**Hand-over note: reception robot for a catalogue maker**

The customer builds information kiosks. It wants to sell a wheeled reception robot from its catalogue to hotels, banks and museums: a figure with a turning head, two swinging arms and a touch-screen terminal with card readers on its chest. It greets visitors, shows information and leads the way. Volume is 400 a year.

**Fit**
- Height up to 1,650 mm, mass up to 50 kg.
- With its arms down it passes a 700 mm doorway and turns round in a 900 mm aisle.
- Visitors stand close, so the foot may reach at most 50 mm ahead of the terminal's lower edge.
- Screen of at least 14 inches, all of it 800 to 1,300 mm above the floor.
- Reads magnetic stripes and ID-1 cards (85.6 x 54 mm).
- Docks on the customer's charger: two contacts 40 mm apart, 124 mm above the floor.

**Duty**
- Finds its own way indoors at 1 m/s, over sills of 8 mm.
- Arms swing 25 degrees forward and 40 back; the head turns 40 each way. A hand carries 0.2 kg.
- 24 V supply, 50 W mean draw, ten hours on a charge. Hotel staff change the battery without taking the body apart.
- A stop button within reach from behind; nothing restarts by itself.
- No damage when a visitor leans on the terminal with 200 N, pulls an arm with 100 N, or pushes the head forward with 60 N.
- Wiped daily with a damp cloth. White, with an accent colour that changes by batch.

**Money and shop**
- Works cost under 4,500 euros, with tooling written off over three years.
- The customer does sheet metal and plastics. Its moulding press takes pieces up to about 500 mm, and it has no paint shop for plastics.

**Design reasoning**

**1. What doors and visitors ask**

I plan for the full 50 kg, or 490 N, as the pieces alone add up to 49.5 kg. Speeding up and stopping at 1.2 m/s² takes 50 × 1.2 = 60 N at the floor. Three visitor loads size the structure:
- Terminal: 200 N, 162 mm ahead of its mount on the frame, is 32 N·m.
- Arm: 100 N at the fingers, 490 mm below the shoulder, is 49 N·m.
- Head: 60 N, 1,380 mm above the floor.

**2. Turning in a 900 mm aisle**

The farthest point from the wheels is the card pad's corner, 307 mm to the side and 241 mm ahead. With the drive axle in the middle it sweeps a 781 mm circle. Driven wheels 200 mm further back would give easy straight running, but the same corner would sweep 1,075 mm. So the axle goes in the middle, with six casters round it.

Two 140 mm hub motors need no gearbox. At 980 degrees/s they give 1.2 m/s. The 60 N asks 2.1 N·m of each, against 4 rated.

Eight wheels on a stiff frame would leave a driven wheel hanging over a hollow. Each hub motor therefore rides on a carriage that slides on two 12 mm posts. Two springs of 2.2 N/mm, pressed 20 mm, give 88 N; with the wheel set's own weight the tyre carries about 117 N. Grip is 2 × 117 × 0.6 = 140 N. Travel is 10 mm down but only 4 mm up, so that the tyre soon props a leaning robot.

The casters are 75 mm across. On an 8 mm sill the push is 0.78 of the wheel's load: about 118 N if the nose caster carries 150 N.

**3. Holding up a screen and a head**

One 60 x 60 x 2 tube would do, but cables and covers would need brackets. Four 20 x 20 x 1.5 steel tubes, 64 mm apart front to back, weigh much the same. Fully tied together they would have about 480,000 mm⁴ against 260,000, and the plates that tie them carry covers and cable grommets. The head load then stresses them to 60 N × 1,143 mm × 42 mm / 480,000 mm⁴ = 6 MPa. Even several times that would do, so stiffness decides.

The terminal hangs on a folded 2.5 mm steel bracket. Its upper flange is pulled with 32.4 N·m / 0.102 m = 318 N, 17 mm from the screws: 62 MPa. The terminal leans back 10 degrees. It is wider than the chest and ends the arms' forward swing at 30 degrees.

**4. Arms that people will force**

A 1.5 kg arm (estimate) with 0.2 kg in the hand needs about 3.3 N·m at 45 degrees. The worm gearmotor gives 1.8 N·m, too little on its own. A 72:24 spur pair makes it 5.4 N·m before losses, at 10 rpm or 60 degrees/s. The worm holds the arm without a brake.

A worm can't be driven backward, so the large gear is clamped between two friction linings. With 870 N, a mean radius of 15 mm and a friction of 0.35, they slip at 9 N·m: about 18 N at the fingers.

The shaft has its own 6804 bearings, 26.8 mm apart. A sideways pull puts 49 / 0.0268 = 1.8 kN on each, against about 2.3 kN static. A pull forward or back ends at a stop pin 18 mm from the axis, outside both bearings, and can bring the outer one to that limit or past it. An 8 mm aluminium spine carries the arm and sees 123 MPa at its flange screws; the alloy yields at about 160. The beam's 3 mm cheek, held at its ends 134 mm apart, sees 366 N × 46 mm / 162 mm³ = 104 MPa beside the housing.

**5. A head with wires in it**

A bus servo (0.9 N·m) turns the head through a 2:1 belt. A direct servo would block the cable path. The 25 mm shaft is hollow and passes three cables. A circlip keeps the head on if somebody lifts the robot by it. The 4 mm head frame is 48 mm wide above its foot: 60 N × 130 mm / 128 mm³ = 61 MPa.

**6. Seeing, and stopping**

A lidar looks out through a slot 165 to 207 mm above the floor, which runs round the front and ends 99 mm ahead of the axle on each side. A depth camera behind the terminal's lower edge watches the floor for drops, and ultrasonic sensors look ahead and behind. The stop button on the back cuts arms and neck at once and brakes the wheels electrically. A second later a relay shorts the wheel motors. Only the reset button starts the drives again.

**7. A skin within a 500 mm press**

Skirt, apron and base cover are too large for the press. Splitting them into mouldings would add large tools and visible seams. They are vacuum formed in ABS, one tool each. Only the side on the tool is exact, so mating flanges are machined to size. The smaller covers are moulded.

Belt, waist trim, collar and ear rings are separate pieces, so the accent colour changes with the granulate. The right arm uses the left arm's parts, turned round.

**8. Ten hours, and a battery at the back**

A 25 Ah pack slides out through a hatch low on the back, from under a strap that stays in place. One of 20 Ah would run 24 × 20 / 50 = 9.6 h and miss the ten. Seven rows of five 5 Ah cells, 35 × 70 g = 2.5 kg, stay within the pack's 3.9 kg and 200 x 150 x 76 mm, at a higher price than standard cells. The hatch also holds switch, sockets, fan and dock contacts.

**Making**
- Vacuum formed and routed ABS: skirt, apron, base cover.
- Moulded ABS: torso, arms, hands, helmet, terminal case, trims. Moulded acrylic: visor and eye diffuser.
- Pressed silicone: light guide and front sonar bezel, both pushed in from outside.
- Laser-cut steel: base plate, column plates, brackets, carriages. The column is welded, then powder coated.
- Laser-cut aluminium: deck, shoulder beam, neck bridge, spines, head frame.
- Turned: housings, shafts, spacers, posts. Hobbed: shoulder gears and pinions.
- Bought: hub motors, casters, gearmotors, servo, bearings, belt, battery, computers, sensors, display and readers.

**Assembly**
1. Base plate with casters and wheel sets. The bushings set the posts' pitch before their screws are tightened.
2. Battery tray, wheel driver, lidar, deck and electronics.
3. Column, skirt, battery, hatch, base cover, apron and waist.
4. Shoulder beam. Finished arms go in from outside; clutches and motors follow from inside.
5. Neck, chest, terminal, back and head.

Cables climb the column through grommets, and those that leave at its top are gripped there. Leads to hatch, back and helmet hang in loops, so each cover can be set aside before it is unplugged. The arms carry no wires.

**Check**
- Height: met, 1,500 mm. Mass: missed. The pieces add up to 49.5 kg; 1 kg of cables (estimate) and 1 kg of wheel brakes make it 51.5 kg. Where 1.5 kg can come off has still to be worked out, best ahead of the axle, where it holds the robot down least. Then the robot has to be weighed.
- Doorway: met, 582 mm over the card pad. Aisle: met, 781 mm, and 819 mm with the terminal 30 mm further ahead.
- Foot ahead of terminal: met, 37 mm, and 47 mm with nose and terminal moved.
- Screen: met, 16 inches, 939 to 1,164 mm high.
- Cards: met by the bought readers. Dock: the contacts' position is met; docking itself is to be tested.
- Speed: met, 1.2 m/s. Finding its way: to be tested.
- Sill: to be tested. Grip runs out near 10 mm.
- Arms: met, 30 and 45 degrees. Head: met, 45 each way. Hand load: met.
- Ten hours: met by a new pack at the brief's 50 W, 24 V × 25 Ah / 50 W = 12 h. The robot's own mean draw has still to be added up and measured. Ten hours allow 60 W, and the 10 W over must cover both ageing and the coils of the wheel brakes, whose draw is still to be checked. Aged to 80 % of its capacity, the pack runs only 9.6 h, so a larger one has to be found, or the buyer asked to replace it sooner.
- Battery change: met, six screws and no body shell. Stop button: met, 1,120 mm high on the back and 157 mm in from the tail. Stop and restart: to be tested; the circuit is laid out for it.
- 60 N on the head: missed. The frame holds, but a steady push can tip the robot over its nose.
- 200 N and 100 N: the steel and aluminium sections worked out above hold. With the terminal moved, its bracket sees 62 × 192 / 162 = 73 MPa, which holds too. The outer shoulder bearing can fail with the arm at its stop, so the stop pin must sit further from the axis or the bearing be larger. A lean on the terminal's corner, and the ABS parts with their screws are to be tested.
- Colour: met by the granulate, except for the chromed elbow caps: they must be plated outside or moulded in a plain colour. Wiping: to be tested at the ear grilles, the vents and the open faces of the front sonar.
- Cost: not costed. That has to be done before release, with the tools spread over 3 × 400 = 1,200 robots. Formed large covers, shared arm parts and bought drives serve it.

Weak spots:
- The model doesn't have the changes due before release yet: it still has the nose, its caster and the terminal in their old places, the old shoulder stops and bearings and its full weight, and it lacks the wheel brakes.
- The robot can tip. The head push makes 60 × 1.38 = 83 N·m, and its weight holds about 490 × 0.18 = 88 N·m over the nose caster. Casters lift well before that. The driven wheels drop 10 mm before they leave the floor, and that lean costs 490 × 0.5 × 10 / 190 = 13 N·m if the centre of mass is 0.5 m up; arms held forward cost 5 more. That leaves 70 N·m, too little. Ballast at the tail would go further over the weight limit, and a nose over 13 mm longer would keep visitors from the screen, unless the terminal moves too. So before release the nose with its caster must move 40 mm ahead, and the terminal (4 kg, estimate) 30 mm: 88 + 490 × 0.04 - 39 × 0.03 = 106 N·m, less 11 for the lean and 5 for the arms. Skirt, base cover, base plate and lidar slot have to be worked out anew for it. The 90 N·m left, at 50 kg and with a foot of 47 mm, have to be proved by a push test. To the side, 100 N at the fingers makes 100 × 0.64 = 64 N·m, so casters may lift there too and the robot leans on its tyre. An arm pulled forward at 30 degrees makes 100 × 0.71 = 71 N·m, which needs the longer nose as well.
- It has no parking brake and creeps on a ramp, perhaps into somebody. Before release both driven wheels need spring-applied brakes with a hand release, on the carriages above the tyres, as only 5 mm are free between wheel and axle block; their torque has to be worked out, to hold on a ramp without pitching the robot over.
- The apron is one ring, so changing it or the skirt means taking off the upper body.

design.py (build123d, millimetres) builds the pieces and their assembly, and ends with product, the parts list, where each made piece names the folder of its shop programs. Its other words: bodies: what moves as one, the first standing still; joins: how the copies of a body hold; joints: a tree, each at 0 in the pose drawn; stops: copies that meet at the end of a range; couples: gears, screws, belts and cables; rolls: how it runs on the floor; springs: their two ends; cables: drawn only; order: each copy with the way it comes from, and how far; show: about six seconds of the product at work; along: threaded on before the wire is fixed; yearly: how many are made in a year; spec: the ratings, loads, sizes and flows of such a product; drives: what moves each axis; tools: tool points with their payload. Part 1 of 5:

FILE: design.py
"""Wheeled reception robot with a chest terminal: two hub wheels, two shoulder swings and a neck yaw.

z is up, the robot faces -y and +x is its left; the origin lies on the floor between the drive wheels.
"""

import functools
import math
from bisect import bisect
from itertools import accumulate

from build123d import *


# ---- Skirt, apron, belt and base
FORMED_WALL = 3
WALL = 2.5  # of the mouldings
TAPE, GLUE = 0.5, 0.1  # room between two shells, and the bond line of those that are glued
LAP, LAP_PLAY = 2.5, 0.12  # a tongue on one half shell enters a rebate in the other
# Rows: z, half width, front
SKIRT = ((60, 273.5, -274, 302), (100, 272, -272, 299), (165, 263, -264, 280), (285, 231, -252, 234), (430, 190, -231, 176), (620, 161, -206, 126), (720, 155, -187, 104), (785, 150, -166, 85), (830, 133, -147, 63), (872, 102, -128, 40))
# Only the inside of a formed shell is exact, and its wall stays thickest at the top. There the skirt's tool is set in, so that a wall of up to 5.5 clears the apron
SKIRT_RELIEF = (0, 0, 0, 0, 1, 2, 2, 2, 2, 2)
UNDERSKIRT = tuple((z, half - relief, front + relief, back - relief) for (z, half, front, back), relief in zip(SKIRT, SKIRT_RELIEF))
HEM_Z, HEM_GAP, HIP_Z, WAIST_Z = 75, 1.5, 745, 872
APRON_OUT = TAPE + FORMED_WALL  # the apron lies on the skirt, and the belt on the apron
BELT_OUT = APRON_OUT + TAPE + WALL
APRON_TOP = WAIST_Z - WALL
APRON_LOW, APRON_REAR_LOW, APRON_ARCH, TRIM_OVERRUN = 241, 330, 718, 14
APRON_BEVEL = (6, 2)  # round its whole edge: width, depth
# The apron's edge in one quarter, seen on the diagonal: across, z. From the middle of the flap to the arch over the hip
APRON_FRONT = ((-143, APRON_LOW), (-120, 245), (-82, 270), (-48, 315), (-26, 390), (-12, 470), (3, 560), (16, 640), (34, 686), (64, 711), (100, APRON_ARCH))
APRON_REAR = ((-174, APRON_REAR_LOW), (-152, 334), (-115, 353), (-72, 397), (-40, 465), (-18, 545), (-2, 622), (20, 675), (50, 705), (76, 715), (100, APRON_ARCH))
HIP_Y = -42  # middle of the hips and of the waist
BELT_EDGE = ((0, 791), (22, 797), (45, 820), (68, 838), (90, 846))  # degrees from the front, z; the back repeats it
TRIM_EDGE = ((0, 914), (20, 921), (41, 947), (58, 985), (73, 1021), (90, 1038))
BOWL = ((24, 271.5, -272, 300), (HEM_Z, 273, -273.3, 301))
BOWL_ROUND = 26
BAND_H, BAND_T, BAND_JOINT = 22, 1.5, 1
BASE_Y, BAND_RADII, BAND_FLAT = 13.5, (295.8, 262.5), 1.8  # the base's middle; the band's side and end arcs, and the flats between them
SLOT_LOW, SLOT_H, SLOT_END = 165, 42, -99  # the lidar's slot, and the y of its ends
SLOT_BACK, CORE_W, CORE_FRONT = -92, 188, -196  # rear end of the slot's room, and its inner wall
LIDAR_Y = -219
STRIP_LOW, STRIP_L, STRIP_W = 434, 203, 10
STRIP_SLOT, GUIDE_LAP, GUIDE_HOLLOW, GUIDE_FOOT, GUIDE_BACK = (8.4, 200), 0.8, 4.6, -8, -11  # the light guide's board and its back lie so far under the apron's face
SONAR_Z, SONAR_PITCH, SONAR_D, SONAR_L, SONAR_BEZEL_H = 291, 29, 12, 10, 22
SONAR_LAP, SLEEVE_GRIP, PLUG_T, BEAD = 2.5, 0.2, 1.2, (5, 9)  # both are soft plugs: the flange's thickness, and the length and slope of the bead behind the apron
SERVICE_WINDOW = (56, 268, 722)  # behind the apron: width, from z, to z
DOOR_W, DOOR_H, DOOR_Z, DOOR_LAP = 230, 208, 212, 8  # the skirt's window that the battery passes, and the hatch's lap over it
HATCH_W, HATCH_H, HATCH_Z, HATCH_Y = 196, 62, 143, 250  # the hatch's recess, and its floor
HATCH_SCREW, HATCH_WELL = 90, (200, 272)  # x of its screws; y and z of the upper ones' seats
FAN_AT, SWITCH_AT, NETWORK_AT, JACK_AT, BEACON_AT = (-58, 143), (61, 143), (-16, 155), (13, 160), (33, 160)  # x, z
REAR_SONAR_AT, REAR_SONAR_WELL, REAR_SONAR_D = (0, 222), 34, 16
FAN, FAN_T, FAN_PITCH = 40, 20, 32
CONTACTS, CONTACT_D, CONTACT_L, CONTACT_TAIL, TAIL_THREAD = ((-20, 124), (20, 124)), 14, 40, (8, 9), 7  # the tail is M8 x 1
HIP_OPENING, WAIST_OPENING = (230, 205), (150, 124)
HIP_SCREWS = [(sx * 93, HIP_Y + sy * 84) for sx in (-1, 1) for sy in (-1, 1)]
WAIST_SCREWS = [(sx * 86, HIP_Y + sy * 16) for sx in (-1, 1) for sy in (-1, 1)]

# ---- Torso
TORSO_WALL = 3
# Rows: z, half width, front, back, fullness of back and front, widest line
TORSO = ((860, 104, -134, 40, (2, 2), -46), (900, 113, -142, 54, (2.1, 2), -42), (940, 127, -150, 82, (2.3, 2), -30), (985, 146, -157, 112, (2.3, 2.1), -16),
         (1030, 158, -162, 124, (2.3, 2.2), -8), (1075, 173, -163, 130, (2.3, 2.2), -8), (1133, 186, -152, 132, (2.3, 2.2), -8), (1170, 182, -132, 128, (2.3, 2.1), -6),
         (1195, 166, -108, 121, (2.3, 1.9), 2), (1215, 134, -84, 110, (2.3, 1.8), 14), (1235, 103, -44, 93, (2.4, 1.8), 26), (1250, 86, -4, 83, (2.4, 1.9), 36), (1264, 52, 28, 68, (2.4, 2), 48))
TRIM_Y, TRIM_GAP = -8, 0.4
TORSO_SIDE = 170
NECKLINE = ((0, -126), (26, -122), (41, -108), (46, -86), (58, -52), (74, -12), (79, 34), (58, 63), (0, 75))  # the collar's opening, from above
NECK_BEAD, BEAD_REACH = (6, 2.5), {-1: 0.315, 1: 0.14}  # the rolled rim round it: radius and height; its share of the neckline each way, on chest and back
COLLAR = ((-136, 1144), (-112, 1179), (-80, 1203), (-30, 1222), (20, 1230), (96, 1232))  # the insert's middle line: y, z
COLLAR_EDGE = ((0, -131), (30, -126), (47, -110), (54, -86), (70, -50), (88, -10), (96, 30), (72, 70), (0, 88))  # it laps under the neckline
COLLAR_SCREWS = ((-58, 22), (58, 22), (0, -52))
TORSO_SCREWS = [(sx * 75, z) for sx in (-1, 1) for z in (1040, 1174)]  # x, z
TORSO_LAPS, WELL_RIB = ((1042, 1056), (1198, 1244)), (1.1, 30)  # from z to z; the crossed ribs on each screw well
LIP_FRONT, LIP_BACK = -76, 60  # faces of the shoulder beam that the shells are screwed to
CHEST_WINDOW = (102, 170, 1035)  # width, height, z: the terminal's bracket passes here
STOP_Z, RESET_Z, STOP_Y, STOP_HOLE = 1120, 1056, 120, 22.3  # 22 mm panel buttons to IEC 60947-5-1

# ---- Arms. Rows: drop below the shoulder, half depth, inner x, outer x, fullness outside and inside, widest line
SHOULDER_Y, SHOULDER_Z = -8, 1133
LEFT_SWING, RIGHT_SWING = 10, 2
SWING_BACK, SWING_FORWARD = 45, 30  # the terminal is wider than the chest and ends the forward swing
UPPER_ARM = ((-66, 66, 178, 234, (2.3, 4), 188), (12, 65, 178, 238, (2.3, 4), 190), (50, 58, 178, 245, (2.3, 3.2), 202), (100, 47, 184, 251, (2.3, 2.4), 222),
             (135, 42, 190, 252, (2.3, 2.3), 222), (170, 39, 195, 252, (2.3, 2.3), 222), (212, 36, 198, 250, (2.3, 2.3), 222))
FOREARM = ((118, 48, 183, 255, (2.3, 2.3), 222), (150, 45, 188, 260, (2.3, 2.3), 222), (195, 42, 193.5, 264, (2.3, 2.3), 222), (240, 44, 189, 263, (2.3, 2.3), 222),
           (295, 46, 184, 258, (2.3, 2.3), 222), (340, 44, 181, 252, (2.3, 2.3), 217), (368, 40, 180, 248, (2.3, 2.3), 214), (383, 33, 183, 243, (2.3, 2.3), 213))
HAND = ((348, 24, 191, 235), (376, 26, 189, 237), (386, 28, 187, 239), (400, 33, 182, 240), (438, 36, 178, 239), (498, 34, 179, 237))
HAND_WALL, HAND_DOME = 2.8, 40
THUMB_GAP = (203, 16, 418)  # x, width, where it begins
WRIST_PEG, PEG_D, PEG_PLAY = 370, 8, 0.1
HAND_RIBS, RIB_T, RIB_CLEAR, TANG_PLAY = (356, 404, 446), 1.2, 3, 0.1  # drops of the ribs that seat the spine's tang; they end so far short of the seam
UPPER_LAP, FORE_LAP, HAND_LAP = (-36, 204), (184, 374), (402, 456)  # from drop to drop
CUFF = ((256, 131), (200, 198))  # the forearm's slanted top: x, drop
ELBOW_DROP, ELBOW_CAP = 184, (60, 70)
SPINE_T, SPINE_W, SPINE_BEND, SPINE_TOP_X, SPINE_X = 8, 36, 12, 186, 220
SPINE_JOG, SPINE_END, SPINE_DISC = (42, 96), 300, 26
TANG_W, TANG_TAPER, TANG_END, TANG_LEAD = 20, 36, 454, 3  # the spine runs on into the fingers
UPPER_SCREWS, FORE_SCREWS, CROWN_SCREW = (118, 168), (236, 282), -42
RING_D = 132

# ---- Head
NECK_Y, NECK_D, NECK_FOOT_D = 10, 80, 88
HEAD_Z, HEAD, FACE_DEPTH = 1380, (115, 126, 120), 138  # half width, depth behind the ears and half height; depth ahead of them
VISOR = ((0, 1459), (40, 1455), (70, 1437), (87, 1395), (84, 1350), (68, 1308), (40, 1282), (0, 1273))  # x, z, from the brow to the chin
VISOR_APEX, GATE_LAND = (0, 60, 1380), 7
VISOR_T, MASK_AT, MASK_T, MASK_LAP = WALL, WALL + GLUE, 2, 5  # the mask lies so far under the skin
EYE_X, EYE_Z, EYE_W, EYE_H, EYE_BAR = 39, 1366, 48, 32, 13
CAMERA_Z, CAMERA_D, CAMERA_HOOD, LENS_BARREL, BEZEL_L = 1469, 13, (18, -88), 8, 23  # the hood: across its face, and its y
SMILE, SMILE_GROOVE = (48, 1328, 1311), (2.5, 0.5)  # half width, z of its ends and of its middle; width and depth
EAR_X, EAR_RING_D, EAR_CAP_D, EAR_CAP_H, EAR_HOLE = 118, 106, 99, 11, 92
EAR_FOOT = (88, 58, 78)  # the ring spreads to a drop: at this x, its radius and how far its point lies ahead
GRILLE = ((44, 3), (39.5, 2.6), (35.5, 2.2))  # radius of each row, hole
GRILLE_COUNT, GRILLE_TURN = 36, 5
EAR_SCREW = GRILLE[1][0]  # above and below the speaker, where a 2 mm key reaches them through the grille
SPEAKER_D, SLEEVE_Z = 40, (1216, 1276)
HEAD_PLATE_Y, WING_X, HEAD_T, HEAD_BEND = -14, 96, 4, 5  # rear face of the head frame, and outer face of its wings
FACE_SPACER, HELMET_SPACER, CAMERA_SPACER = 65, 70, 30
HEAD_SCREWS = [(sx * 45, z) for sx in (-1, 1) for z in (1345, 1418)]  # x, z
CAMERA_PITCH, AMPLIFIER_Y, AMPLIFIER_PITCH, WING_WAY = 20, 121, 56, 12

# ---- Terminal: u to the right, v up its face, from the middle of the lower edge
TERMINAL_AT, TERMINAL_LEAN = (0, -238, 900), 10
TERMINAL_W, TERMINAL_H, TERMINAL_R = 410, 322, 14
BEZEL_D, CASE_D, HUMP_D = 7, 20, 34
GLASS_W, GLASS_H, GLASS_V, GLASS_T = 386, 254, 154, 2
PANEL_W, PANEL_H, PANEL_T = 340, 228, 7
TAIL_W, TAIL_T, CONTROLLER, CONTROLLER_U = 40, 0.3, (36, 44, 4), -142  # the notch for the touch glass's flex tail, and its controller on the panel's back
LENSES, LENS_V, LENS_D = (-79, -39, 41), 304, 15
BROW_V, BROW_SEAM = 287.5, (1.5, 0.5)  # the seam under the lenses: width, depth
MICS, MIC_PORT, MIC_GASKET = [35 * (k - 1.5) for k in range(4)], 1.2, 0.8  # the microphones' ports lie in that seam
FLOOR_CAMERA, FLOOR_CAMERA_V, FLOOR_CAMERA_PITCH = (64, 24, 20), 21, 80  # behind the lower edge
HUMP_W, HUMP_H, VESA_V, VESA = 250, 130, 160, 75  # VESA 75, M4
CASE_SCREWS = [(u, v) for u in (-180, -120, 120, 180) for v in (14, 304)]
SWIPE, SWIPE_AT, SWIPE_SLOT = (40, 154, 50), (227, 226), 19  # the slot is so deep, and the card leaves it 3 over the pad
PAD, PAD_AT = (100, 120, 28), (257, 86)
CASE_WALL, CASE_SEAT = 3, -11
TABLET_SCREWS = [(su * 60, VESA_V + sv * 36) for su in (-1, 1) for sv in (-1, 1)]
READER_SCREWS, READER_HOLE = [*((186, v) for v in (54, 100, 190, 266)), *((100, v) for v in (62, 258))], (146, 160)
SWIPE_PITCH, PAD_PITCH, READER_T = 100, 70, 3
ARM_W, ARM_H, ARM_T, ARM_FLANGE, ARM_SCREW = 96, 100, 2.5, 26, 22  # the terminal's bracket

BASE_Z, BASE_T, BASE_RADII = 97, 5, (290, 256)  # top of the base plate
WHEEL_D, WHEEL_W, TRACK, AXLE_D, AXLE_FLAT, AXLE_L = 140, 46, 440, 16, 6.5, 46  # 5.5 inch hub servo
WHEEL_Z, WHEEL_CUT = WHEEL_D / 2, (56, 130, 22)  # its opening in the base cover: width, length, corner
CASTERS = [(0, -208), *((sx * x, y) for x, y in ((168, -115), (181, 122)) for sx in (-1, 1)), (0, 235)]  # nose, flanks and tail, each as far out as the base cover lets it swivel
CASTER_D, CASTER_TRAIL, CASTER_PITCH, CASTER_CUT = 75, 18, 48, 118  # large enough to climb a 10 mm sill from rest
LINK_X, LINK_W, LINK_T, LINK_Z, LINK_L = 173, 38, 5, 118, 130  # the wheel's carriage
POST_D, POST_L, POST_Y, POST_FLATS, TIE_T = 12, 110, 46, 10, 3  # it slides up and down two upright posts
DROOP, BUMP = 10, 4  # the bump is short, so that the tyre props the robot before it can tip to that side
BUSHING_D, BUSHING_L, BUSHING_FLANGE, BUSHING_PCD, BUSHING_SEAT = 21, 57, (32, 6), 32, 1.9  # LMK12LUU
BLOCK_L, BLOCK_LOW, BLOCK_SCREW, BLOCK_THREAD, GRUB_X = 45, 48, 15, 13, 9  # the axle block
SPRING_D, SPRING_WIRE, SPRING_FREE, SPRING_COILS = 21, 1.8, 58, 7  # 2.2 N/mm: two of them and the wheel's weight put 117 N on each tyre
BUSHING_Z = LINK_Z - BUSHING_FLANGE[1]  # its flange lies under the carriage
SPRING_L = BASE_Z + POST_L - BUSHING_Z - BUSHING_L
BATTERY, BATTERY_Y, FELT_T, TRAY_T, STRAP_T, STRAP_W = (200, 150, 76), 55, 1.5, 1.5, 2, 60
FOAM, KEEPER_H, KEEPER_LEG = (180, 30, 5.5), 40, 18  # the foam is 8 thick when free
KEEPER_Y, KEEPER_SCREWS = BATTERY_Y + BATTERY[1] / 2 + FOAM[2], [(sx * 60, 186) for sx in (-1, 1)]
STRAP_SCREWS = [(sx * 117, BATTERY_Y + sy * 18) for sx in (-1, 1) for sy in (-1, 1)]
DRIVER, DRIVER_Y = (150, 97, 31), -96
DRIVER_SCREWS = [(sx * 70, DRIVER_Y + sy * 30) for sx in (-1, 1) for sy in (-1, 1)]
RELAY, RELAY_Y, RELAY_PITCH = (42, 28, 36), -168, 58
RELAY_SCREWS = [(sx * RELAY_PITCH / 2, RELAY_Y) for sx in (-1, 1)]
HUB_CABLE, CABLE_CLIPS, CABLE_CLIP_H, CABLE_CLIP_W = 6, [(sx * 100, -68) for sx in (1, -1)], 20, 6
LIDAR_Z, LIDAR_BODY, LIDAR_D, LIDAR_PITCH, STAND_T = 134, 56, 40, 43, 2
STAND_SCREWS = [(sx * 50, LIDAR_Y + sy * 14) for sx in (-1, 1) for sy in (-1, 1)]
COVER_SCREWS = [(sx * x, y) for sx in (-1, 1) for x, y in ((120, -170), (142, 50), (110, 215))]
DECK_POSTS, DECK_POST_D, DECK_POST_L = [(sx * 122, y) for sx in (-1, 1) for y in (-62, 120)], 16, 130
DECK_T, DECK_W, DECK_Y = 6, 320, (-125, 178)
DECK_Z = BASE_Z + DECK_POST_L + DECK_T
COMPUTER, COMPUTER_Y, CONVERTER, CONVERTER_AT = (128, 112, 45), 112, (70, 74, 32), (-122, 28)
COMPUTER_SCREWS = [(sx * 71, COMPUTER_Y + sy * 40) for sx in (-1, 1) for sy in (-1, 1)]
CONVERTER_SCREWS = [(CONVERTER_AT[0], CONVERTER_AT[1] + sy * 44) for sy in (-1, 1)]

TUBE, TUBE_WALL, COLUMN_Y = 20, 1.5, -30
TUBES = [(sx * 45, COLUMN_Y + sy * 32) for sx in (-1, 1) for sy in (-1, 1)]
FOOT_SCREWS = [(sx * 73, y) for sx in (-1, 1) for y in (-62, 2)]
PLATE_T, RING_T, TOP_T, RUNG_Z, TOP_Z = 4, 2, 5, 480, 1053
CABLE_WAY, GROMMET_ROOM, APRON_WAY = 40, 50, (0, -116)
RISERS = {"trunk": (6, 4, -1), "link": (3.5, -10, -1), "strip": (3, -3, 10), "sonar": (3, 12, 3), "camera": (3.5, -6, -9), "sound": (3.5, 5, -10)}  # diameter; x and y off the column's middle
BEAM_SCREWS = [(sx * 24, COLUMN_Y + sy * 30) for sx in (-1, 1) for sy in (-1, 1)]
MOUNT_W, MOUNT_Z, MOUNT_HOLE, MOUNT_WAY = 98, (954, 1114), 1024, 24
BEAM_T, CHEEK_X, CHEEK_W, BRIDGE_Z = 3, 132, 108, 1190
BRIDGE_SCREWS = [(sx * 113, SHOULDER_Y + sy * 38) for sx in (-1, 1) for sy in (-1, 1)]
TAB_W, TAB_L = 28, 26

# ---- Shoulder and neck units, along the axis from the face that the housing stands on
SHOULDER_BEARING, NECK_BEARING = (20, 32, 7, 23.8), (25, 37, 7, 28.8)  # 6804 and 6805: bore, outside, width, inner ring
HOUSING_L, HOUSING_LIP, SPACER_L, SPACER_COLLAR, STOP_T = 36, 2, 9.9, 3, 3
BEARING_TOP = HOUSING_LIP + 2 * (SHOULDER_BEARING[2] + SPACER_L)  # 0.2 under the stop plate
HOUSING_D, HOUSING_PCD, SHOULDER_PILOT, NECK_PILOT = 68, 56, 36, 41
FLANGE_D, FLANGE_PCD, FLANGE_Z, FLANGE_THREAD, PILOT_D, SHAFT_BORE = 46, 36, 40, 10, 16, 12
NECK_FLANGE_D, NECK_PCD, NECK_FLANGE_Z, NECK_FLANGE_T, NECK_BORE, NECK_END = 54, 41, 42, 8, 18, -33
KEY, KEY_DEPTH, KEY_Z = (5, 3, 16), 1.9, -19  # low parallel key to DIN 6885-3: width, height, length; its seat in the shaft, and its middle
CIRCLIP_T, CIRCLIP_GROOVE, CIRCLIP_Z = 1.2, (23.9, 1.3), -29  # DIN 471 for a 25 shaft; the groove's diameter and width, and its upper flank
NOSE_D, NOSE_END, NOSE_FLAT, THREAD_L, MAGNET = 16, -34, 6, 13, (6, 2.5)  # M16 x 1.5
HOLDER_D, HOLDER_L, HOLDER_STEM = 10, 9, (6, 6)  # it keeps the magnet 6.5 clear of the steel
MODULE, GEAR_TEETH, PINION_TEETH, GEAR_W, PINION_W, PINION_HUB = 1, 72, 24, 8, 10, (18, 7)
GEAR_CENTRES = MODULE * (GEAR_TEETH + PINION_TEETH) / 2
CLUTCH_D, CLUTCH_T, LINING_T, DISC_H = 44, 3, 1, 1.9  # the nut sets the disc to 870 N, and the clutch slips at 9 N m
MOTOR_SPACER, MOTOR_PLATE_T = 25, 3
MOTOR_POSTS, MOTOR_PILLARS = ([(down, sy * y) for sy in (-1, 1)] for down, y in ((-30, 36), (14, 42)))  # down, back
PILLAR_D, SPIGOT_D, SPIGOT_L, PILLAR_THREAD, MOTOR_BOSS = 10, 7, 2.8, 10, 12
HOUSING_DOWELS, DOWEL_D, DOWEL_L, DOWEL_SEAT = [(0, sy * HOUSING_PCD / 2) for sy in (-1, 1)], 4, 10, (3.98, 7)  # the seat: diameter, depth
DOWEL_HOLE = DOWEL_D + 0.1  # reamed in the cheek, with room for both dowels at once
GEARBOX_SCREWS = [(sx * 14, y) for sx in (-1, 1) for y in (-9, 31)]  # 5840 worm gearmotor, from its shaft
NECK_RANGE, OVERRUN, PIN_D, PIN_L, PIN_SEAT = 45, 5, 6, 12, 5.98
BELT_PITCH, BELT_W, NECK_TEETH, SERVO_TEETH, BELT_CENTRES = 3, 9, 48, 24, 60.4  # HTD 231-3M
SERVO_Y, SERVO_SPACER, SERVO_SLIDE = NECK_Y - BELT_CENTRES, 30, 4
SERVO_POSTS = [(x, SERVO_Y + sy * 9) for x in (-28, 47) for sy in (-1, 1)]
SERVO_SCREWS = [(x, SERVO_Y + sy * 5) for x in (-14, 34) for sy in (-1, 1)]

# ---- Boards: size, holes, and where their plugs stand
BOARD_T, BOARD_RADIUS, STANDOFF, BOARD_SPACER = 1.6, 3, 12, 15
POWER_BOARD, POWER_AT = (66, 144), (124, 29)
POWER_PORTS = {"battery": (0, 58), "switch": (0, 22), "wheels": (0, -32), "stop": (-1, -46), "brake": (18.5, -17), "trunk": (0, -58), "logic": (-24, -12), "fan": (-24, -30),
               "charge": (22, 46), "dock": (-22, 46), "sense": (-14.5, 64.5)}
BODY_BOARD, BODY_AT = (120, 68), (0, 17)
BODY_PORTS = {"link": (-36, 28), "trunk": (-10, 27), "stop": (18, 27), "eyes": (32, 28), "servo": (-34, -28), "strip": (43, 28), "sonar": (36, -28),
              "left motor": (54, 12), "right motor": (-54, 12), "left encoder": (54, -10), "right encoder": (-54, -10)}
ENCODER_BOARD, ENCODER_PITCH, ENCODER_PORT = (32, 52), 42, (-9, 0)
EYE_BOARD, EYE_BOARD_Z, EYE_PORT = (124, 87), 1381.5, (0, -32)
STRIP_BOARD, STRIP_PORT = (6.4, 199), (0, 92)

# ---- Bought parts, all
HEADS = {"ISO7380": {3: (5.7, 1.65), 4: (7.6, 2.2), 5: (9.5, 2.75), 6: (10.5, 3.3)}, "ISO4762": {4: (7, 4), 6: (10, 6)}, "TAPPING": {2.9: (5.5, 2.41), 4.2: (8, 3.49)}}
CLINCH_BODY, SPACER_FLATS = {3: (6.3, 1.5), 4: (7.9, 2), 5: (8.7, 2), 6: (11, 4)}, {3: 5.5, 4: 7}
CASTER_PLATE, CASTER_T, CASTER_W, CASTER_RACE_D = 60, 3, 32, 44
BUFFER_BORE, DROOP_H, EAR_T, LUG_T, LIDAR_H = POST_D - 0.3, BUSHING_Z - DROOP - BASE_Z, 3, 0.8, (22, 70)
PULLEY_W, PULLEY_FLANGE, PULLEY_HUB, PITCH_LINE = 11, 0.8, (38, 10), 0.38
SERVO_TAB, SERVO_SPLINE, SPLINE_L, SERVO_TOP = 2.5, 5.9, 6, 20
GEARBOX, MOTOR_CAN, MOTOR_SHAFT, MOTOR_FLAT, MOTOR_SHAFT_L = (40, 58, 34), (31, 57), 8, 3, 18
PANEL_THREAD, CAMERA_HOLDER, SPEAKER_H, SONAR_SOCKET = 22, 17, 16, 5.4


# ======================================================================= Shapes that many pieces share


def blend(rows, x):
    """The values between rows at x, on curves that pass through the rows and never overshoot them."""
    k = min(max(bisect([r[0] for r in rows], x) - 1, 0), len(rows) - 2)
    step = rows[k + 1][0] - rows[k][0]
    t = (x - rows[k][0]) / step

    def slope(i, j):
        p, q = ((rows[m + 1][j] - rows[m][j]) / (rows[m + 1][0] - rows[m][0]) for m in (max(i - 1, 0), min(i, len(rows) - 2)))
        return 2 * p * q / (p + q) if p * q > 0 else 0

    return [(1 + 2 * t) * (1 - t) ** 2 * rows[k][j] + t * (1 - t) ** 2 * step * slope(k, j) + t * t * (3 - 2 * t) * rows[k + 1][j] + t * t * (t - 1) * step * slope(k + 1, j) for j in range(1, len(rows[0]))]


def on_skirt(z, turn, out=0.0, rows=SKIRT):
    """The point of the skirt at height z, turn degrees from the front, on a skin that stands out from it by so much."""

    def point(height, angle):
        width, front, back = blend(rows, height)
        return Vector(width * math.sin(math.radians(angle)), (front + back) / 2 - (back - front) / 2 * math.cos(math.radians(angle)), height)

    normal = (point(z, turn + 1) - point(z, turn - 1)).cross(point(z + 8, turn) - point(z - 8, turn))
    level = Vector(normal.X, normal.Y, 0)
    return point(z, turn) + level * (out * normal.length / level.length**2)


@functools.cache
def cone(low, high, out=0.0, step=32, rows=SKIRT, edge=0.0, top=True):
    """The skirt's body between two heights, with its top or bottom edge rounded."""
    start, end = (z + 1.5 * max(z - HIP_Z, 0) for z in (low, high))  # the sections lie closer over the hips
    count = max(round((end - start) / step), 1)
    heights = [u - 0.6 * max(u - HIP_Z, 0) for u in (start + (end - start) * i / count for i in range(count + 1))]
    rings = [[on_skirt(z, 191.25 + 22.5 * k, out, rows) for k in range(16)] for z in heights]
    solid = Solid.make_loft([Wire([Edge.make_spline(ring, periodic=True, parameters=list(range(17)))]) for ring in rings])
    return solid.fillet(edge, solid.faces().sort_by(Axis.Z)[-top].edges()) if edge else solid


def scalloped(edge, y, lift=0.0, above=True):
    """All that lies above or below a scalloped seam round the body. The seam falls 2 degrees outward, for draft."""
    edge = ((-edge[1][0], edge[1][1]), *edge, (180 - edge[-2][0], edge[-2][1]))

    def ring(radius, level=None):
        turns = [185 + 10 * k for k in range(36)]
        heights = [level or blend(edge, abs((a + 90) % 180 - 90))[0] + lift - (radius - 150) * math.tan(math.radians(2)) for a in turns]
        return Edge.make_spline([(radius * math.sin(math.radians(a)), y - radius * math.cos(math.radians(a)), z) for a, z in zip(turns, heights)], periodic=True, parameters=list(range(37)))

    rings = [ring(30, 740 if above else 1080), ring(30), ring(420), ring(420, 1400 if above else 600)]
    solid = Solid(Shell([Face(Wire([rings[0]])), *(Face.make_surface_from_curves(a, b) for a, b in zip(rings, rings[1:])), Face(Wire([rings[-1]]))]))
    return solid.fix()


def section(x, y0, y1, z0, z1, n, mid, slope, side):
    """The outline across X at x: y0 to y1 wide at height mid, z0 to z1 high, n its fullness above and below. Both halves lean in from mid by slope, the draft."""
    y, half, edges = (y0 + y1) / 2, (y1 - y0) / 2, []
    for high, power in zip((z1 - mid, z0 - mid), n):
        lean = min(slope * abs(high), 0.6 * half)
        turns = [k * math.pi / 200 for k in range(201)]
        rise = [abs(math.sin(t)) ** (2 / power) if 0 < k < 200 else 0 for k, t in enumerate(turns)]
        fine = [(y + (half - lean * r) * math.copysign(abs(math.cos(t)) ** (2 / power), math.cos(t)), mid + high * r) for t, r in zip(turns, rise)]
        run = [0, *accumulate(math.dist(a, b) for a, b in zip(fine, fine[1:]))]
        points = [(x, *fine[0])]
        for k in range(1, 12):
            i = bisect(run, run[-1] * k / 12) - 1
            share = (run[-1] * k / 12 - run[i]) / (run[i + 1] - run[i])
            points.append((x, *(a + (b - a) * share for a, b in zip(fine[i], fine[i + 1]))))
        ways = [Vector(0, -lean, way * high).normalized() * (run[-1] / 12) for way in (1, -1)]
        edges.append(Edge.make_spline([*points, (x, *fine[-1])], ways, parameters=list(range(13)), scale=False))
    return Wire([edges[side < 0], Edge.make_line((x, y0, mid), (x, y1, mid))] if side else edges)


def domed(row, depth, flat_below):
    """Rows that close an end over depth as a dome, which may keep its underside flat."""
    x, y0, y1, z0, z1, n, mid = row
    y = (y0 + y1) / 2
    return [(x + depth * (1 - math.sqrt(1 - f * f)), y + (y0 - y) * f, y + (y1 - y) * f, mid + (z0 - mid) * (1 - 0.8 * (1 - f) ** 3 if flat_below else f), mid + (z1 - mid) * f, n, mid)
            for f in (0.05, 0.12, 0.2, 0.3, 0.4, 0.5, 0.6, 0.7, 0.8, 0.87, 0.93, 0.97, 0.99, 1)]


def laid(rows, wall=0.0, start=None, end=None):
    """Rows at even steps. With wall: those of the room inside, which runs 1 past an open end. start, end: (depth, flat below) of a dome."""
    if wall:
        near = [(rows[max(k - 1, 0)], rows[min(k + 1, len(rows) - 1)]) for k in range(len(rows))]
        rows = [(r[0], *(r[i] + wall * math.hypot(1, (b[i] - a[i]) / (b[0] - a[0])) * (1 if i % 2 else -1) for i in range(1, 5)), *r[5:]) for r, (a, b) in zip(rows, near)]
    for way, dome in ((1, start), (-1, end)):
        first, *rest = rows[::way]
        first = (first[0] + way * (wall if dome else -bool(wall)), *first[1:])
        rows = ((domed(first, way * (dome[0] - wall), dome[1]) if dome else [first]) + rest)[::way]
    run = [0, *accumulate(math.hypot(b[0] - a[0], max(abs(v - u) for u, v in zip(a[1:5], b[1:5]))) for a, b in zip(rows, rows[1:]))]
    table = [(s, *r[:5], *r[5], r[6]) for s, r in zip(run, rows)]
    count = min(max(round(run[-1] / 14), 18), 36)
    return [(*r[:5], (r[5], r[6]), r[7]) for r in (blend(table, run[-1] * i / count) for i in range(count + 1))]


def lofted(rows, at, wall=0.0, side=0, start=None, end=None, draft=1.2):
    """A smooth solid along the X of at. side 1 or -1 gives the half above or below the widest line; a room reaches 1 past that line."""
    rows = [(*r[:6], r[6] - side * (wall > 0)) for r in laid(rows, wall, start, end)]
    near = [(rows[max(k - 1, 0)], rows[min(k + 1, len(rows) - 1)]) for k in range(len(rows))]
    steep = [min(math.hypot(1, max(abs(b[1] - a[1]), abs(b[2] - a[2])) / (b[0] - a[0])), 4) for a, b in near]
    return Solid.make_loft([at * section(*r, math.tan(math.radians(draft)) * s, side) for r, s in zip(rows, steep)])


def lap(rows, at, wall, span, side, **ends):
    """The lap joint along both rims of a lofted shell, over that span of its rows: the tongues of the half on that side, and the rebates of the other."""
    outer, inner = ([(r[0], r[1], r[2], r[6]) for r in laid(rows, w, **ends)] for w in (0, wall))

    def strip(rim, shares, low, high, past):
        count, wires = max(round((span[1] - span[0]) / 12), 3), []
        for k in range(count + 1):
            x = span[0] - past + (span[1] - span[0] + 2 * past) * k / count
            skin, room = blend(outer, x), blend(inner, x)
            a, b = (skin[rim] + (room[rim] - skin[rim]) * share for share in shares)
            wires.append(at * Wire.make_polygon([(x, y, skin[2] - side * z) for y, z in ((a, low), (b, low), (b, high), (a, high))]))
        return Solid.make_loft(wires)

    return [strip(rim, (0.5, 0.94), -0.5, LAP, 0) for rim in (0, 1)], [strip(rim, (0.5 - LAP_PLAY / wall, 1.5), -0.5, LAP + 0.3, LAP_PLAY) for rim in (0, 1)]


def peg(start, way, length, d, draft=0.0):
    """A round pin or hole from start along way, d across at start, widening by draft degrees a side."""
    plane = Plane(origin=start, z_dir=way)
    return Solid.make_cone(d / 2, d / 2 + length * math.tan(math.radians(draft)), length, plane) if draft else Solid.make_cylinder(d / 2, length, plane)


def block(x, y, z):
    """A box between the given limits."""
    return Solid.make_box(x[1] - x[0], y[1] - y[0], z[1] - z[0], Plane(origin=(x[0], y[0], z[0])))


def pad(plane, width, height, radius, length, draft=0.0):
    """A rounded rectangle on plane, raised by length and widening by draft degrees a side. A radius of half its width makes it an obround."""
    with BuildPart() as part:
        with BuildSketch(plane):
            if 2 * radius < min(width, height):
                RectangleRounded(width, height, radius)
            else:
                SlotOverall(max(width, height), min(width, height), rotation=90 * (height > width))
        extrude(amount=length, taper=-draft)
    return part.part.solid()


def facing(x, y, z, way):
    """An upright plane at that point that faces back (1) or to the front (-1)."""
    return Plane(origin=(x, y, z), x_dir=(-way, 0, 0), z_dir=(0, way, 0))


def screw_well(seat, way, d, hole, length=90):
    """A moulded well whose floor lies on seat and that opens along way: its boss, and the room for the screw."""
    floor = Vector(seat) + Vector(way) * WALL
    return peg(seat, way, length, d + 4, 0.7), [peg(floor, way, length, d, 0.7), peg(Vector(seat) - Vector(way) * 0.5, way, WALL + 1, hole)]


def insert_boss(seat, way, length=60):
    """A boss for an M4 heat-set insert, cored from seat along way down to the wall."""
    seat, way = Vector(seat), Vector(way)
    return peg(seat, way, length, 9, 0.6).cut(peg(seat - way, way, 7.5, 5), peg(seat + way * 6, way, length, 4.8, -0.6))


def oval(side, end, flat=0.0):
    """The base's plan: two side arcs and two end arcs, with a short flat between them."""
    s = math.sqrt(0.5)
    a, b = end * s + side * (1 - s) + flat * s, end * (1 - s) + side * s + flat * s
    p, q = (end * s, b - end * (1 - s)), (a - side * (1 - s), side * s)
    with BuildSketch() as sketch:
        with BuildLine():
            for s in (-1, 1):
                ThreePointArc((-p[0], s * p[1]), (0, s * b), (p[0], s * p[1]))
                ThreePointArc((s * q[0], -q[1]), (s * a, 0), (s * q[0], q[1]))
                for sy in (-1, 1) if flat else ():
                    Line((s * p[0], sy * p[1]), (s * q[0], sy * q[1]))
        make_face()
    return sketch.sketch


def folded(plane, points, t, width, bend=None):
    """A strip of sheet, bent at that inner radius or at one thickness: points run along one face, the metal lies to their left, and it is as wide to both sides of plane."""
    points = [Vector(p) for p in points]
    ways = [(b - a).normalized() for a, b in zip(points, points[1:])]
    lefts = [Vector(-w.Y, w.X) for w in ways]
    mitres = [lefts[0], *((a + b) / (1 + a.dot(b)) for a, b in zip(lefts, lefts[1:])), lefts[-1]]
    others = [p + m * t for p, m in zip(points, mitres)]
    with BuildPart() as part:
        with BuildSketch(plane) as profile:
            with BuildLine():
                Polyline(*points, *others[::-1], close=True)
            make_face()
            for k in range(1, len(points) - 1):
                inner, outer = (others[k], points[k]) if ways[k - 1].cross(ways[k]).Z > 0 else (points[k], others[k])
                for corner, radius in ((inner, bend or t), (outer, (bend or t) + t)):
                    fillet(profile.vertices().sort_by_distance(corner)[0], radius)
        extrude(amount=width / 2, both=True)
    return part.part


def holes(d, points, way=(0, 0, 1), depth=20):
    """Holes of one size that reach depth to both sides of their points."""
    return [peg(Vector(p) - Vector(way) * depth, way, 2 * depth, d) for p in points]


def turned(*profile):
    """A body of revolution about z, from the corners (diameter, z) of its half section."""
    with BuildPart() as part:
        with BuildSketch(Plane.XZ):
            with BuildLine():
                Polyline(*((d / 2, z) for d, z in profile), close=True)
            make_face()
        revolve(axis=Axis.Z)
    return part.part.solid()


PITCH = {2.5: 0.45, 3: 0.5, 4: 0.7, 5: 0.8, 6: 1, 8: 1.25}
CLINCH_HOLE = {3: 4.2, 4: 5.4, 5: 6.4, 6: 8.7}


def tapped(at, way, d, depth):
    """A blind tapped hole along way, drilled three pitches deeper than its thread."""
    core, floor = d - PITCH[d], depth + 3 * PITCH[d]
    return Plane(origin=at, z_dir=way) * turned((0, -1), (d, -1), (d, depth), (core, depth), (core, floor), (0, floor + 0.3 * core))


def circle_of(pcd, count=4):
    return [(pcd / 2 * math.cos(a), pcd / 2 * math.sin(a)) for a in (math.radians(360 * (k + 0.5) / count) for k in range(count))]


def square_of(pitch, x=0, y=0):
    return [(x + sx * pitch / 2, y + sy * pitch / 2) for sx in (-1, 1) for sy in (-1, 1)]


def washer(bore, outside, length):
    with BuildPart() as part:
        with BuildSketch():
            Circle(outside / 2)
            Circle(bore / 2, mode=Mode.SUBTRACT)
        extrude(amount=length)
    return part.part


# ======================================================================= Skirt, apron and base


def diagonal(sx, sy):
    """The upright plane through the hips that one quarter is trimmed on, facing that quarter, and the way along its x to the robot's side."""
    return Plane(origin=(0, HIP_Y, 0), x_dir=Vector(-sy, sx, 0).normalized(), z_dir=Vector(sx, sy, 0).normalized()), -sx * sy


def lidar_slots():
    """The lidar's slot, as it is routed from the front and from both sides."""
    middle, length = SLOT_LOW + SLOT_H / 2, 102
    sides = [Plane(origin=(sx * 140, SLOT_END - length / 2, middle), x_dir=(0, sx, 0), z_dir=(sx, 0, 0)) for sx in (1, -1)]
    return [pad(facing(0, -130, middle, -1), 400, SLOT_H, 4, 160), *(pad(plane, length, SLOT_H, SLOT_H / 2, 140) for plane in sides)]


def skirt_cuts():
    """The opening at the top, the service window and the hatch's window."""
    width, low, high = SERVICE_WINDOW
    return pad(Plane(origin=(0, HIP_Y, HIP_Z - 6)), *HIP_OPENING, 90, 12), pad(facing(0, -150, (low + high) / 2, -1), width, high - low, 12, 150), pad(facing(0, 150, DOOR_Z, 1), DOOR_W, DOOR_H, 12, 200)


def skirt_room():
    return cone(HEM_Z - 12, HIP_Z - FORMED_WALL, -FORMED_WALL, rows=UNDERSKIRT, edge=9 - FORMED_WALL)


def make_skirt():
    """Formed in one piece over a male tool; its top is a flange that is faced to thickness and lies on the hip plate."""
    with BuildPart() as part:
        add(cone(HEM_Z - 10, HIP_Z, rows=UNDERSKIRT, edge=9))
        add(skirt_room(), mode=Mode.SUBTRACT)
        split(bisect_by=Plane.XY.offset(HEM_Z))
        add([*skirt_cuts(), *holes(5.5, [(x, y, HIP_Z) for x, y in HIP_SCREWS], depth=4)], mode=Mode.SUBTRACT)
        for cut in lidar_slots():
            add(cut, mode=Mode.SUBTRACT)
    return part.part


def apron_edge(sx, sy):
    """The apron's edge in one quarter, on that quarter's diagonal plane."""
    plane, hand = diagonal(sx, sy)
    points = [(hand * u, z) for u, z in (APRON_FRONT if sy < 0 else APRON_REAR)]
    return plane, Edge.make_spline(points, [(hand, 0), (hand, 0)], parameters=[0, *accumulate(math.dist(a, b) for a, b in zip(points, points[1:]))], scale=False)


def apron_cut(sx, sy):
    """What is trimmed off below that edge."""
    plane, edge = apron_edge(sx, sy)
    low, arch = edge @ 0, edge @ 1
    run = Vector(math.copysign(TRIM_OVERRUN, arch.X), 0)
    with BuildPart() as part:
        with BuildSketch(plane.offset(98)):
            with BuildLine():
                add(edge)
                Polyline(arch, arch + run, ((arch + run * 12).X, 150), ((low - run * 6).X, 150), low - run, low)
            make_face()
        extrude(amount=250)
    return part.part


def apron_rim(plane, point, inward):
    """The apron's face over a point of its edge on a quarter's plane, with x pointing in from the edge."""

    def on_face(p):
        turn = math.degrees(math.atan2(plane.z_dir.X, -plane.z_dir.Y))
        for _ in range(16):
            turn += (p.X - (on_skirt(p.Y, turn, APRON_OUT) - plane.origin).dot(plane.x_dir)) / 4
        return on_skirt(p.Y, turn, APRON_OUT)

    origin = on_face(point)
    across, along = (on_face(point + way) - origin for way in (inward, Vector(-inward.Y, inward.X)))
    normal = across.cross(along)
    return Plane(origin, x_dir=along.cross(normal), z_dir=normal)


def apron_bevel():
    """A ring of wedge section that takes the bevel off the apron's edge."""
    (width, depth), rims = APRON_BEVEL, []
    for sx, sy in ((1, -1), (1, 1), (-1, 1), (-1, -1)):
        (plane, edge), hand = apron_edge(sx, sy), -sx * sy
        rims += [apron_rim(plane, edge @ (k / 48), Vector(0, 0, hand).cross(edge % (k / 48))) for k in range(49)][::hand]
    steps = [0, *accumulate((b.origin - a.origin).length for a, b in zip(rims, rims[1:] + rims[:1]))]
    corners = ((-width / 3, 0, -4 * depth / 3), (1.5 * width, 0, depth / 2), (-width / 3, 0, depth))
    rings = [Edge.make_spline([rim.from_local_coords(corner) for rim in rims], periodic=True, parameters=steps) for corner in corners]
    return Solid(Shell([Face.make_surface_from_curves(a, b) for a, b in zip(rings, rings[1:] + rings[:1])])).fix()


def strip_plane():
    """The plane on the apron's front that the light strip lies on."""
    low, high = (on_skirt(z, 0, APRON_OUT) for z in (STRIP_LOW, STRIP_LOW + STRIP_L))
    return Plane(origin=(low + high) / 2, x_dir=(1, 0, 0), z_dir=Vector(1, 0, 0).cross(high - low))


def apron_room():
    return cone(APRON_LOW - 13, APRON_TOP - FORMED_WALL, TAPE, 24, edge=8 - FORMED_WALL)


SONAR_WINDOW = (SONAR_PITCH + SONAR_BEZEL_H - 2 * SONAR_LAP, SONAR_BEZEL_H - 2 * SONAR_LAP)


def apron_windows():
    """The light strip's slot and the sonar's window."""
    middle = strip_plane().from_local_coords((0, 0, -FORMED_WALL / 2)).Z
    return [pad(facing(0, -190, z, -1), *size, min(size) / 2, 80) for z, size in ((middle, STRIP_SLOT), (SONAR_Z, SONAR_WINDOW))]


def make_apron():
    """The upper skirt with a flap in front and one behind. Its top flange and the belt's seat are machined to size."""
    with BuildPart() as part:
        add(cone(APRON_LOW - 11, APRON_TOP, APRON_OUT, 24, edge=8))
        add(apron_room(), mode=Mode.SUBTRACT)
        for sx in (-1, 1):
            for sy in (-1, 1):
                add(apron_cut(sx, sy), mode=Mode.SUBTRACT)
        add([apron_bevel(), *waist_openings(APRON_TOP), *apron_windows()], mode=Mode.SUBTRACT)
    return part.part


def bowl_cuts():
    """Openings in the floor for the wheels and the casters."""
    floor, high = BOWL[0][0] - 1, BOWL_ROUND
    return [pad(Plane(origin=(sx * TRACK / 2, 0, floor)), *WHEEL_CUT, high) for sx in (-1, 1)] + [peg((x, y, floor), (0, 0, 1), high, CASTER_CUT) for x, y in CASTERS]


def bowl_room(top=HEM_Z + 1):
    return cone(BOWL[0][0] + FORMED_WALL, top, -FORMED_WALL, 60, BOWL, BOWL_ROUND - FORMED_WALL, False)


def make_base_cover():
    floor = BOWL[0][0]
    with BuildPart() as part:
        add(cone(floor, HEM_Z - HEM_GAP, 0, 60, BOWL, BOWL_ROUND, False))
        add(bowl_room(), mode=Mode.SUBTRACT)
        add([*bowl_cuts(), *holes(4.5, [(x, y, floor) for x, y in COVER_SCREWS], depth=5)], mode=Mode.SUBTRACT)
    return part.part


def make_base_band():
    """A glossy strip, bent hot round the hem, with its joint at the rear."""
    side, end = BAND_RADII
    with BuildPart() as part:
        with BuildSketch():
            add(oval(side + BAND_T, end + BAND_T, BAND_FLAT))
            add(oval(side, end, BAND_FLAT), mode=Mode.SUBTRACT)
            Rectangle(BAND_JOINT, 400, align=(Align.CENTER, Align.MIN), mode=Mode.SUBTRACT)
        extrude(amount=BAND_H)
    return part.part


def slot_room(grow=0.0):
    """The room that the lidar looks out of: round at its ends, with the core's wall behind it."""
    middle, radius = SLOT_LOW + SLOT_H / 2, SLOT_H / 2 - 1 + grow
    rear, flare = SLOT_BACK - SLOT_H / 2, 200 * math.tan(math.radians(0.6))
    with BuildPart() as part:
        with BuildSketch(Plane.YZ):
            with BuildLine():
                Polyline((rear, middle - radius), (rear - 200, middle - radius - flare), (rear - 200, middle + radius + flare), (rear, middle + radius))
                ThreePointArc((rear, middle + radius), (rear + radius - 0.2, middle), (rear, middle - radius))
            make_face()
        extrude(amount=300, both=True)
        with BuildSketch():
            Ellipse(CORE_W - grow, -CORE_FRONT - grow)
        extrude(amount=300, mode=Mode.SUBTRACT)
    return part.part.solid()


def liner_bodies():
    """Outer body, room, the slot's wall and the slot of the liner, whose flange lies against the inside of the skirt."""
    low, high, rear = SLOT_LOW - 12, SLOT_LOW + SLOT_H + 12, SLOT_BACK + 12
    flange = Solid.extrude(Face(Wire.make_polygon([(-300, rear, low - 2), (-300, rear, high + 2), (-300, -280, high), (-300, -280, low)])), (600, 0, 0))
    inside = -FORMED_WALL - 0.3
    return cone(140, 235, inside) & flange, cone(140, 235, inside - WALL) & block((-300, 300), (-300, rear + 1), (145, 230)), [slot_room(WALL)], [slot_room()]


def lidar_hole(length=20):
    return peg((0, LIDAR_Y, SLOT_LOW + 1), (0, 0, -1), length, LIDAR_D + 5)


def make_slot_liner():
    return half_shell(*liner_bodies(), [lidar_hole(8)])


HATCH_SCREWS, WELL_SCREWS = ([(sx * HATCH_SCREW, z) for sx in (-1, 1)] for z in (HATCH_Z, HATCH_WELL[1]))


def hatch_tray(grow=0.0):
    return pad(facing(0, HATCH_Y - grow, HATCH_Z, 1), HATCH_W + 2 * grow, HATCH_H + 2 * grow, 8 + grow, 70, 0.7)

def hatch_features():
    """The walls of the recess, of the rear sonar's well and of two screw wells, and all that is open from outside."""
    x, z = FAN_AT
    fittings = {4.5: HATCH_SCREWS + square_of(FAN_PITCH, x, z), 22.3: [SWITCH_AT, NETWORK_AT], 8.3: [JACK_AT, BEACON_AT, *CONTACTS]}
    vents = [pad(facing(x, HATCH_Y - 4, z + 5.5 * k, 1), 34 - 2.5 * k * k, 3, 1.5, 8) for k in range(-2, 3)]
    recess = hatch_tray().fuse(*vents, *(hole for d, points in fittings.items() for hole in holes(d, [(x, HATCH_Y, z) for x, z in points], (0, 1, 0), 4)))
    wells = [screw_well((x, HATCH_WELL[0], z), (0, 1, 0), 9, 4.5, 40) for x, z in WELL_SCREWS]
    wells += [screw_well((REAR_SONAR_AT[0], HATCH_Y - WALL, REAR_SONAR_AT[1]), (0, 1, 0), REAR_SONAR_WELL, STOP_HOLE, 40)]
    return [hatch_tray(WALL), *(boss for boss, _ in wells)], [recess, *(cut for _, cuts in wells for cut in cuts)]


def rear_skin(out):
    """The skirt's body round the hatch."""
    arcs = [Edge.make_spline([on_skirt(z, turn, out) for turn in range(126, 235, 9)], parameters=list(range(13))) for z in range(80, 351, 30)]
    return Solid.make_loft([Wire([arc, Edge.make_line(arc @ 1, arc @ 0)]) for arc in arcs])


def hatch_bodies():
    """Its outer body, and the room behind it."""
    return rear_skin(0.3 + WALL) & pad(facing(0, 160, DOOR_Z, 1), DOOR_W + 2 * DOOR_LAP, DOOR_H + 2 * DOOR_LAP, 12 + DOOR_LAP, 160), rear_skin(0.3)


def make_rear_hatch():
    """The door to battery, fuses and computer. Its recess holds the main switch, the sockets, the dock contacts and the fan"""
    return half_shell(*hatch_bodies(), *hatch_features())


def soft_plug(face, size, lap, depth, skin):
    """A plug that is pushed into the apron from outside, and prised out again: a flange that laps the window, a neck so deep under the plane of its face, and a bead behind the wall."""
    (run, slope), radius, reach = BEAD, min(size) / 2, depth + 6
    with BuildPart() as part:
        add(pad(face.offset(-depth), size[0] + 2 * lap, size[1] + 2 * lap, radius + lap, reach) & skin(PLUG_T))
        add(skin(0), mode=Mode.SUBTRACT)
        add(pad(face.offset(-depth), *size, radius, reach) & skin(PLUG_T / 2))
        add(pad(face.offset(-FORMED_WALL - run), *size, radius, 2 * run, slope) & skin(-FORMED_WALL - GLUE))
    return part.part


def strip_skin(out):
    return strip_plane().to_local_coords(cone(STRIP_LOW - 40, STRIP_LOW + STRIP_L + 40, APRON_OUT + out, 24))


def make_light_guide():
    """A hollow rib of opal silicone. The LED board lies in a groove inside it, and comes out with it."""
    with BuildPart() as part:
        add(soft_plug(Plane.XY, (STRIP_W - 2 * GUIDE_LAP, STRIP_L - 2 * GUIDE_LAP), GUIDE_LAP, -GUIDE_BACK, strip_skin))
        add(pad(Plane.XY.offset(GUIDE_BACK), GUIDE_HOLLOW, STRIP_L - STRIP_W + GUIDE_HOLLOW, GUIDE_HOLLOW / 2, 20) & strip_skin(-0.3), mode=Mode.SUBTRACT)
        add(pad(Plane.XY.offset(GUIDE_FOOT - BOARD_T), *STRIP_BOARD, BOARD_RADIUS, BOARD_T), mode=Mode.SUBTRACT)
    return part.part


SONAR_Y = round(on_skirt(SONAR_Z, 0, APRON_OUT).Y) + 1  # the transducers' faces
SONARS = [(sx * SONAR_PITCH / 2, SONAR_Y, SONAR_Z) for sx in (-1, 1)]


def sonar_skin(out):
    return cone(SONAR_Z - 60, SONAR_Z + 60, APRON_OUT + out)


def overlay(outline, outer, inner, openings=()):
    """A thin moulding: the layer between two bodies, inside an outline."""
    with BuildPart() as part:
        add(outer & outline)
        for cut in (inner, *openings):
            add(cut, mode=Mode.SUBTRACT)
    return part.part


def make_sonar_bezel():
    """Silicone sleeves hold the transducers by their sides and leave their faces open; a pocket parts the sender from the receiver."""
    face = facing(0, SONAR_Y, SONAR_Z, -1)
    with BuildPart() as part:
        add(soft_plug(face, SONAR_WINDOW, SONAR_LAP, SONAR_L, sonar_skin))
        add(holes(SONAR_D - SLEEVE_GRIP, SONARS, (0, 1, 0)), mode=Mode.SUBTRACT)
        add(pad(face.offset(-SONAR_L), SONAR_PITCH - SONAR_D - 4, SONAR_D + 1, 3, 20) & sonar_skin(-0.3), mode=Mode.SUBTRACT)
    return part.part


def waist_openings(z):
    """The way for the column and the four screws, through the flanges at the waist."""
    return [pad(Plane(origin=(0, HIP_Y, z - 6)), *WAIST_OPENING, 30, 12), *(peg((x, y, z - 6), (0, 0, 1), 12, 4.5) for x, y in WAIST_SCREWS)]


def belt_bodies():
    return cone(775, WAIST_Z, BELT_OUT, 24), cone(773, WAIST_Z - WALL, BELT_OUT - WALL, 24)


def make_belt():
    outer, room = belt_bodies()
    with BuildPart() as part:
        add(outer)
        add(room, mode=Mode.SUBTRACT)
        add(scalloped(BELT_EDGE, HIP_Y, above=False), mode=Mode.SUBTRACT)
        add(waist_openings(WAIST_Z), mode=Mode.SUBTRACT)
    return part.part


# ======================================================================= Torso

UPRIGHT = Plane(origin=(0, 0, 0), x_dir=(0, 0, 1), z_dir=(0, 1, 0))
TORSO_ROWS = [(z, -half, half, front, back, n, mid) for z, half, front, back, n, mid in TORSO]


@functools.cache
def torso(side, wall=0.0):
    return lofted(TORSO_ROWS, UPRIGHT, wall, side)


def trim_bodies():
    return torso(0) & block((-250, 250), (-250, 250), (WAIST_Z, 1060)), torso(0, WALL) & block((-250, 250), (-250, 250), (WAIST_Z + WALL, 1062))


def make_waist_trim():
    outer, room = trim_bodies()
    with BuildPart() as part:
        add(outer)
        add(room, mode=Mode.SUBTRACT)
        add(scalloped(TRIM_EDGE, TRIM_Y, -TRIM_GAP), mode=Mode.SUBTRACT)
        add(waist_openings(WAIST_Z), mode=Mode.SUBTRACT)
    return part.part


def upright_prism(half_outline, shrink=0.0):
    """The collar's region from above, from the points of its left half; it narrows downward by that share, for draft."""
    outline = (*half_outline, *((-x, y) for x, y in half_outline[-2:0:-1]))
    if not shrink:
        return Solid.extrude(Face(Wire([Edge.make_spline([(x, y, 1135) for x, y in outline], periodic=True)])), (0, 0, 250))
    return Solid.make_loft([Wire([Edge.make_spline([(x * size, y * size, z) for x, y in outline], periodic=True)]) for z, size in ((1110, 1 - shrink), (1360, 1 + shrink))], ruled=True)


def armholes(side):
    return [pad(facing(sx * (TORSO_SIDE + 15), SHOULDER_Y - side * 14, SHOULDER_Z, side), 30, 170, 2, 110, 0.8) for sx in (-1, 1)]


@functools.cache
def neck_bead(side):
    """The rolled rim along the neckline of the chest (-1) or the back (1). It sinks into the skin short of the shoulders' seams."""
    (radius, proud), rings = NECK_BEAD, []
    outline = Edge.make_spline([(x, y, 1300) for x, y in (*NECKLINE, *((-x, y) for x, y in NECKLINE[-2:0:-1]))], periodic=True)
    for k in range(-14, 15):
        share = ((side > 0) / 2 + BEAD_REACH[side] * k / 14) % 1
        point, normal = torso(side).find_intersection_points(Axis(outline @ share, (0, 0, -1)))[0]
        height = proud - (proud + 0.6) * (k / 14) ** 8
        run = normal.cross((outline % share).cross(Vector(0, 0, 1)))
        rings.append(Wire.make_circle(radius, Plane(origin=point + normal * (height - radius), x_dir=-normal, z_dir=run)))
    return Solid.make_loft(rings)


def torso_bodies(side):
    return (torso(side) + neck_bead(side)).cut(*armholes(side)), torso(side, TORSO_WALL).cut(*armholes(side))


def torso_edges(side):
    """What is taken off the edges of the chest (-1) or the back (1), and the tongues: the waist, the neckline and the laps."""
    laps = [lap(TORSO_ROWS, UPRIGHT, TORSO_WALL, span, -1) for span in TORSO_LAPS]
    trims, strips = [scalloped(TRIM_EDGE, TRIM_Y, above=False), upright_prism(NECKLINE)], [strip for pair in laps for strip in pair[side > 0]]
    return (trims + strips, []) if side > 0 else (trims, strips)


def torso_features(side):
    """Bosses inside, and openings from outside, of the chest (-1) or the back (1)."""
    seat, (thin, wide) = LIP_BACK if side > 0 else LIP_FRONT, WELL_RIB
    wells = [screw_well((x, seat, z), (0, side, 0), 9, 4.5, 100) for x, z in TORSO_SCREWS]
    ribs = [pad(facing(x, seat + side * set_back, z, side), *size, thin / 2, 90, 0.55) for x, z in TORSO_SCREWS for set_back, size in ((10, (thin, wide)), (12, (wide, thin)))]
    bosses, openings = [boss for boss, _ in wells] + ribs, [cut for _, cuts in wells for cut in cuts]
    if side < 0:
        width, height, z = CHEST_WINDOW
        return bosses, [*openings, pad(facing(0, -120, z, -1), width, height, 8, 70, 1)]
    for z, d in ((STOP_Z, 48), (RESET_Z, 30)):
        dish = Vector(0, STOP_Y, z)
        bosses += [peg(dish - (0, TORSO_WALL, 0), (0, 1, 0), 18, d + 4, 30)]
        openings += [peg(dish, (0, 1, 0), 18, d, 30), peg(dish - (0, 5, 0), (0, 1, 0), 6, STOP_HOLE)]
    return bosses, openings


def half_shell(outer, room, bosses, openings, trims=(), tongues=()):
    """A moulded half: its body less the room inside, which the bosses stand in, less its openings and trimmed edges, with the tongues on its rim."""
    with BuildPart() as part:
        add(outer)
        add(room.cut(*bosses) if bosses else room, mode=Mode.SUBTRACT)
        for cut in (*openings, *trims):
            add(cut, mode=Mode.SUBTRACT)
        for tongue in tongues:
            add(tongue)
    return part.part


def make_chest():
    return half_shell(*torso_bodies(-1), *torso_features(-1), *torso_edges(-1))


def make_back():
    return half_shell(*torso_bodies(1), *torso_features(1), *torso_edges(1))


def collar_sheet(drop=0.0):
    """All that lies under the collar insert's face, lowered by drop."""
    line = Edge.make_spline([(-150, y, z) for y, z in COLLAR])
    line = Edge.make_spline([line @ (k / 10) + (line % (k / 10)).cross(Vector(drop, 0, 0)) for k in range(11)])
    ends = [line @ 1, (-150, 160, (line @ 1).Z), (-150, 160, 1080), (-150, -200, 1080), (-150, -200, (line @ 0).Z), line @ 0]
    return Solid.extrude(Face(Wire([line, *Wire.make_polygon(ends, close=False).edges()])), (300, 0, 0))


def collar_bodies():
    under = collar_sheet(WALL).cut(*(insert_boss((x, y, BRIDGE_Z), (0, 0, 1)) for x, y in COLLAR_SCREWS))
    return upright_prism(COLLAR_EDGE, 0.024), collar_sheet(), under, [peg((0, NECK_Y, 1200), (0, 0, 1), 50, NECK_FOOT_D + 1, 0.6)]
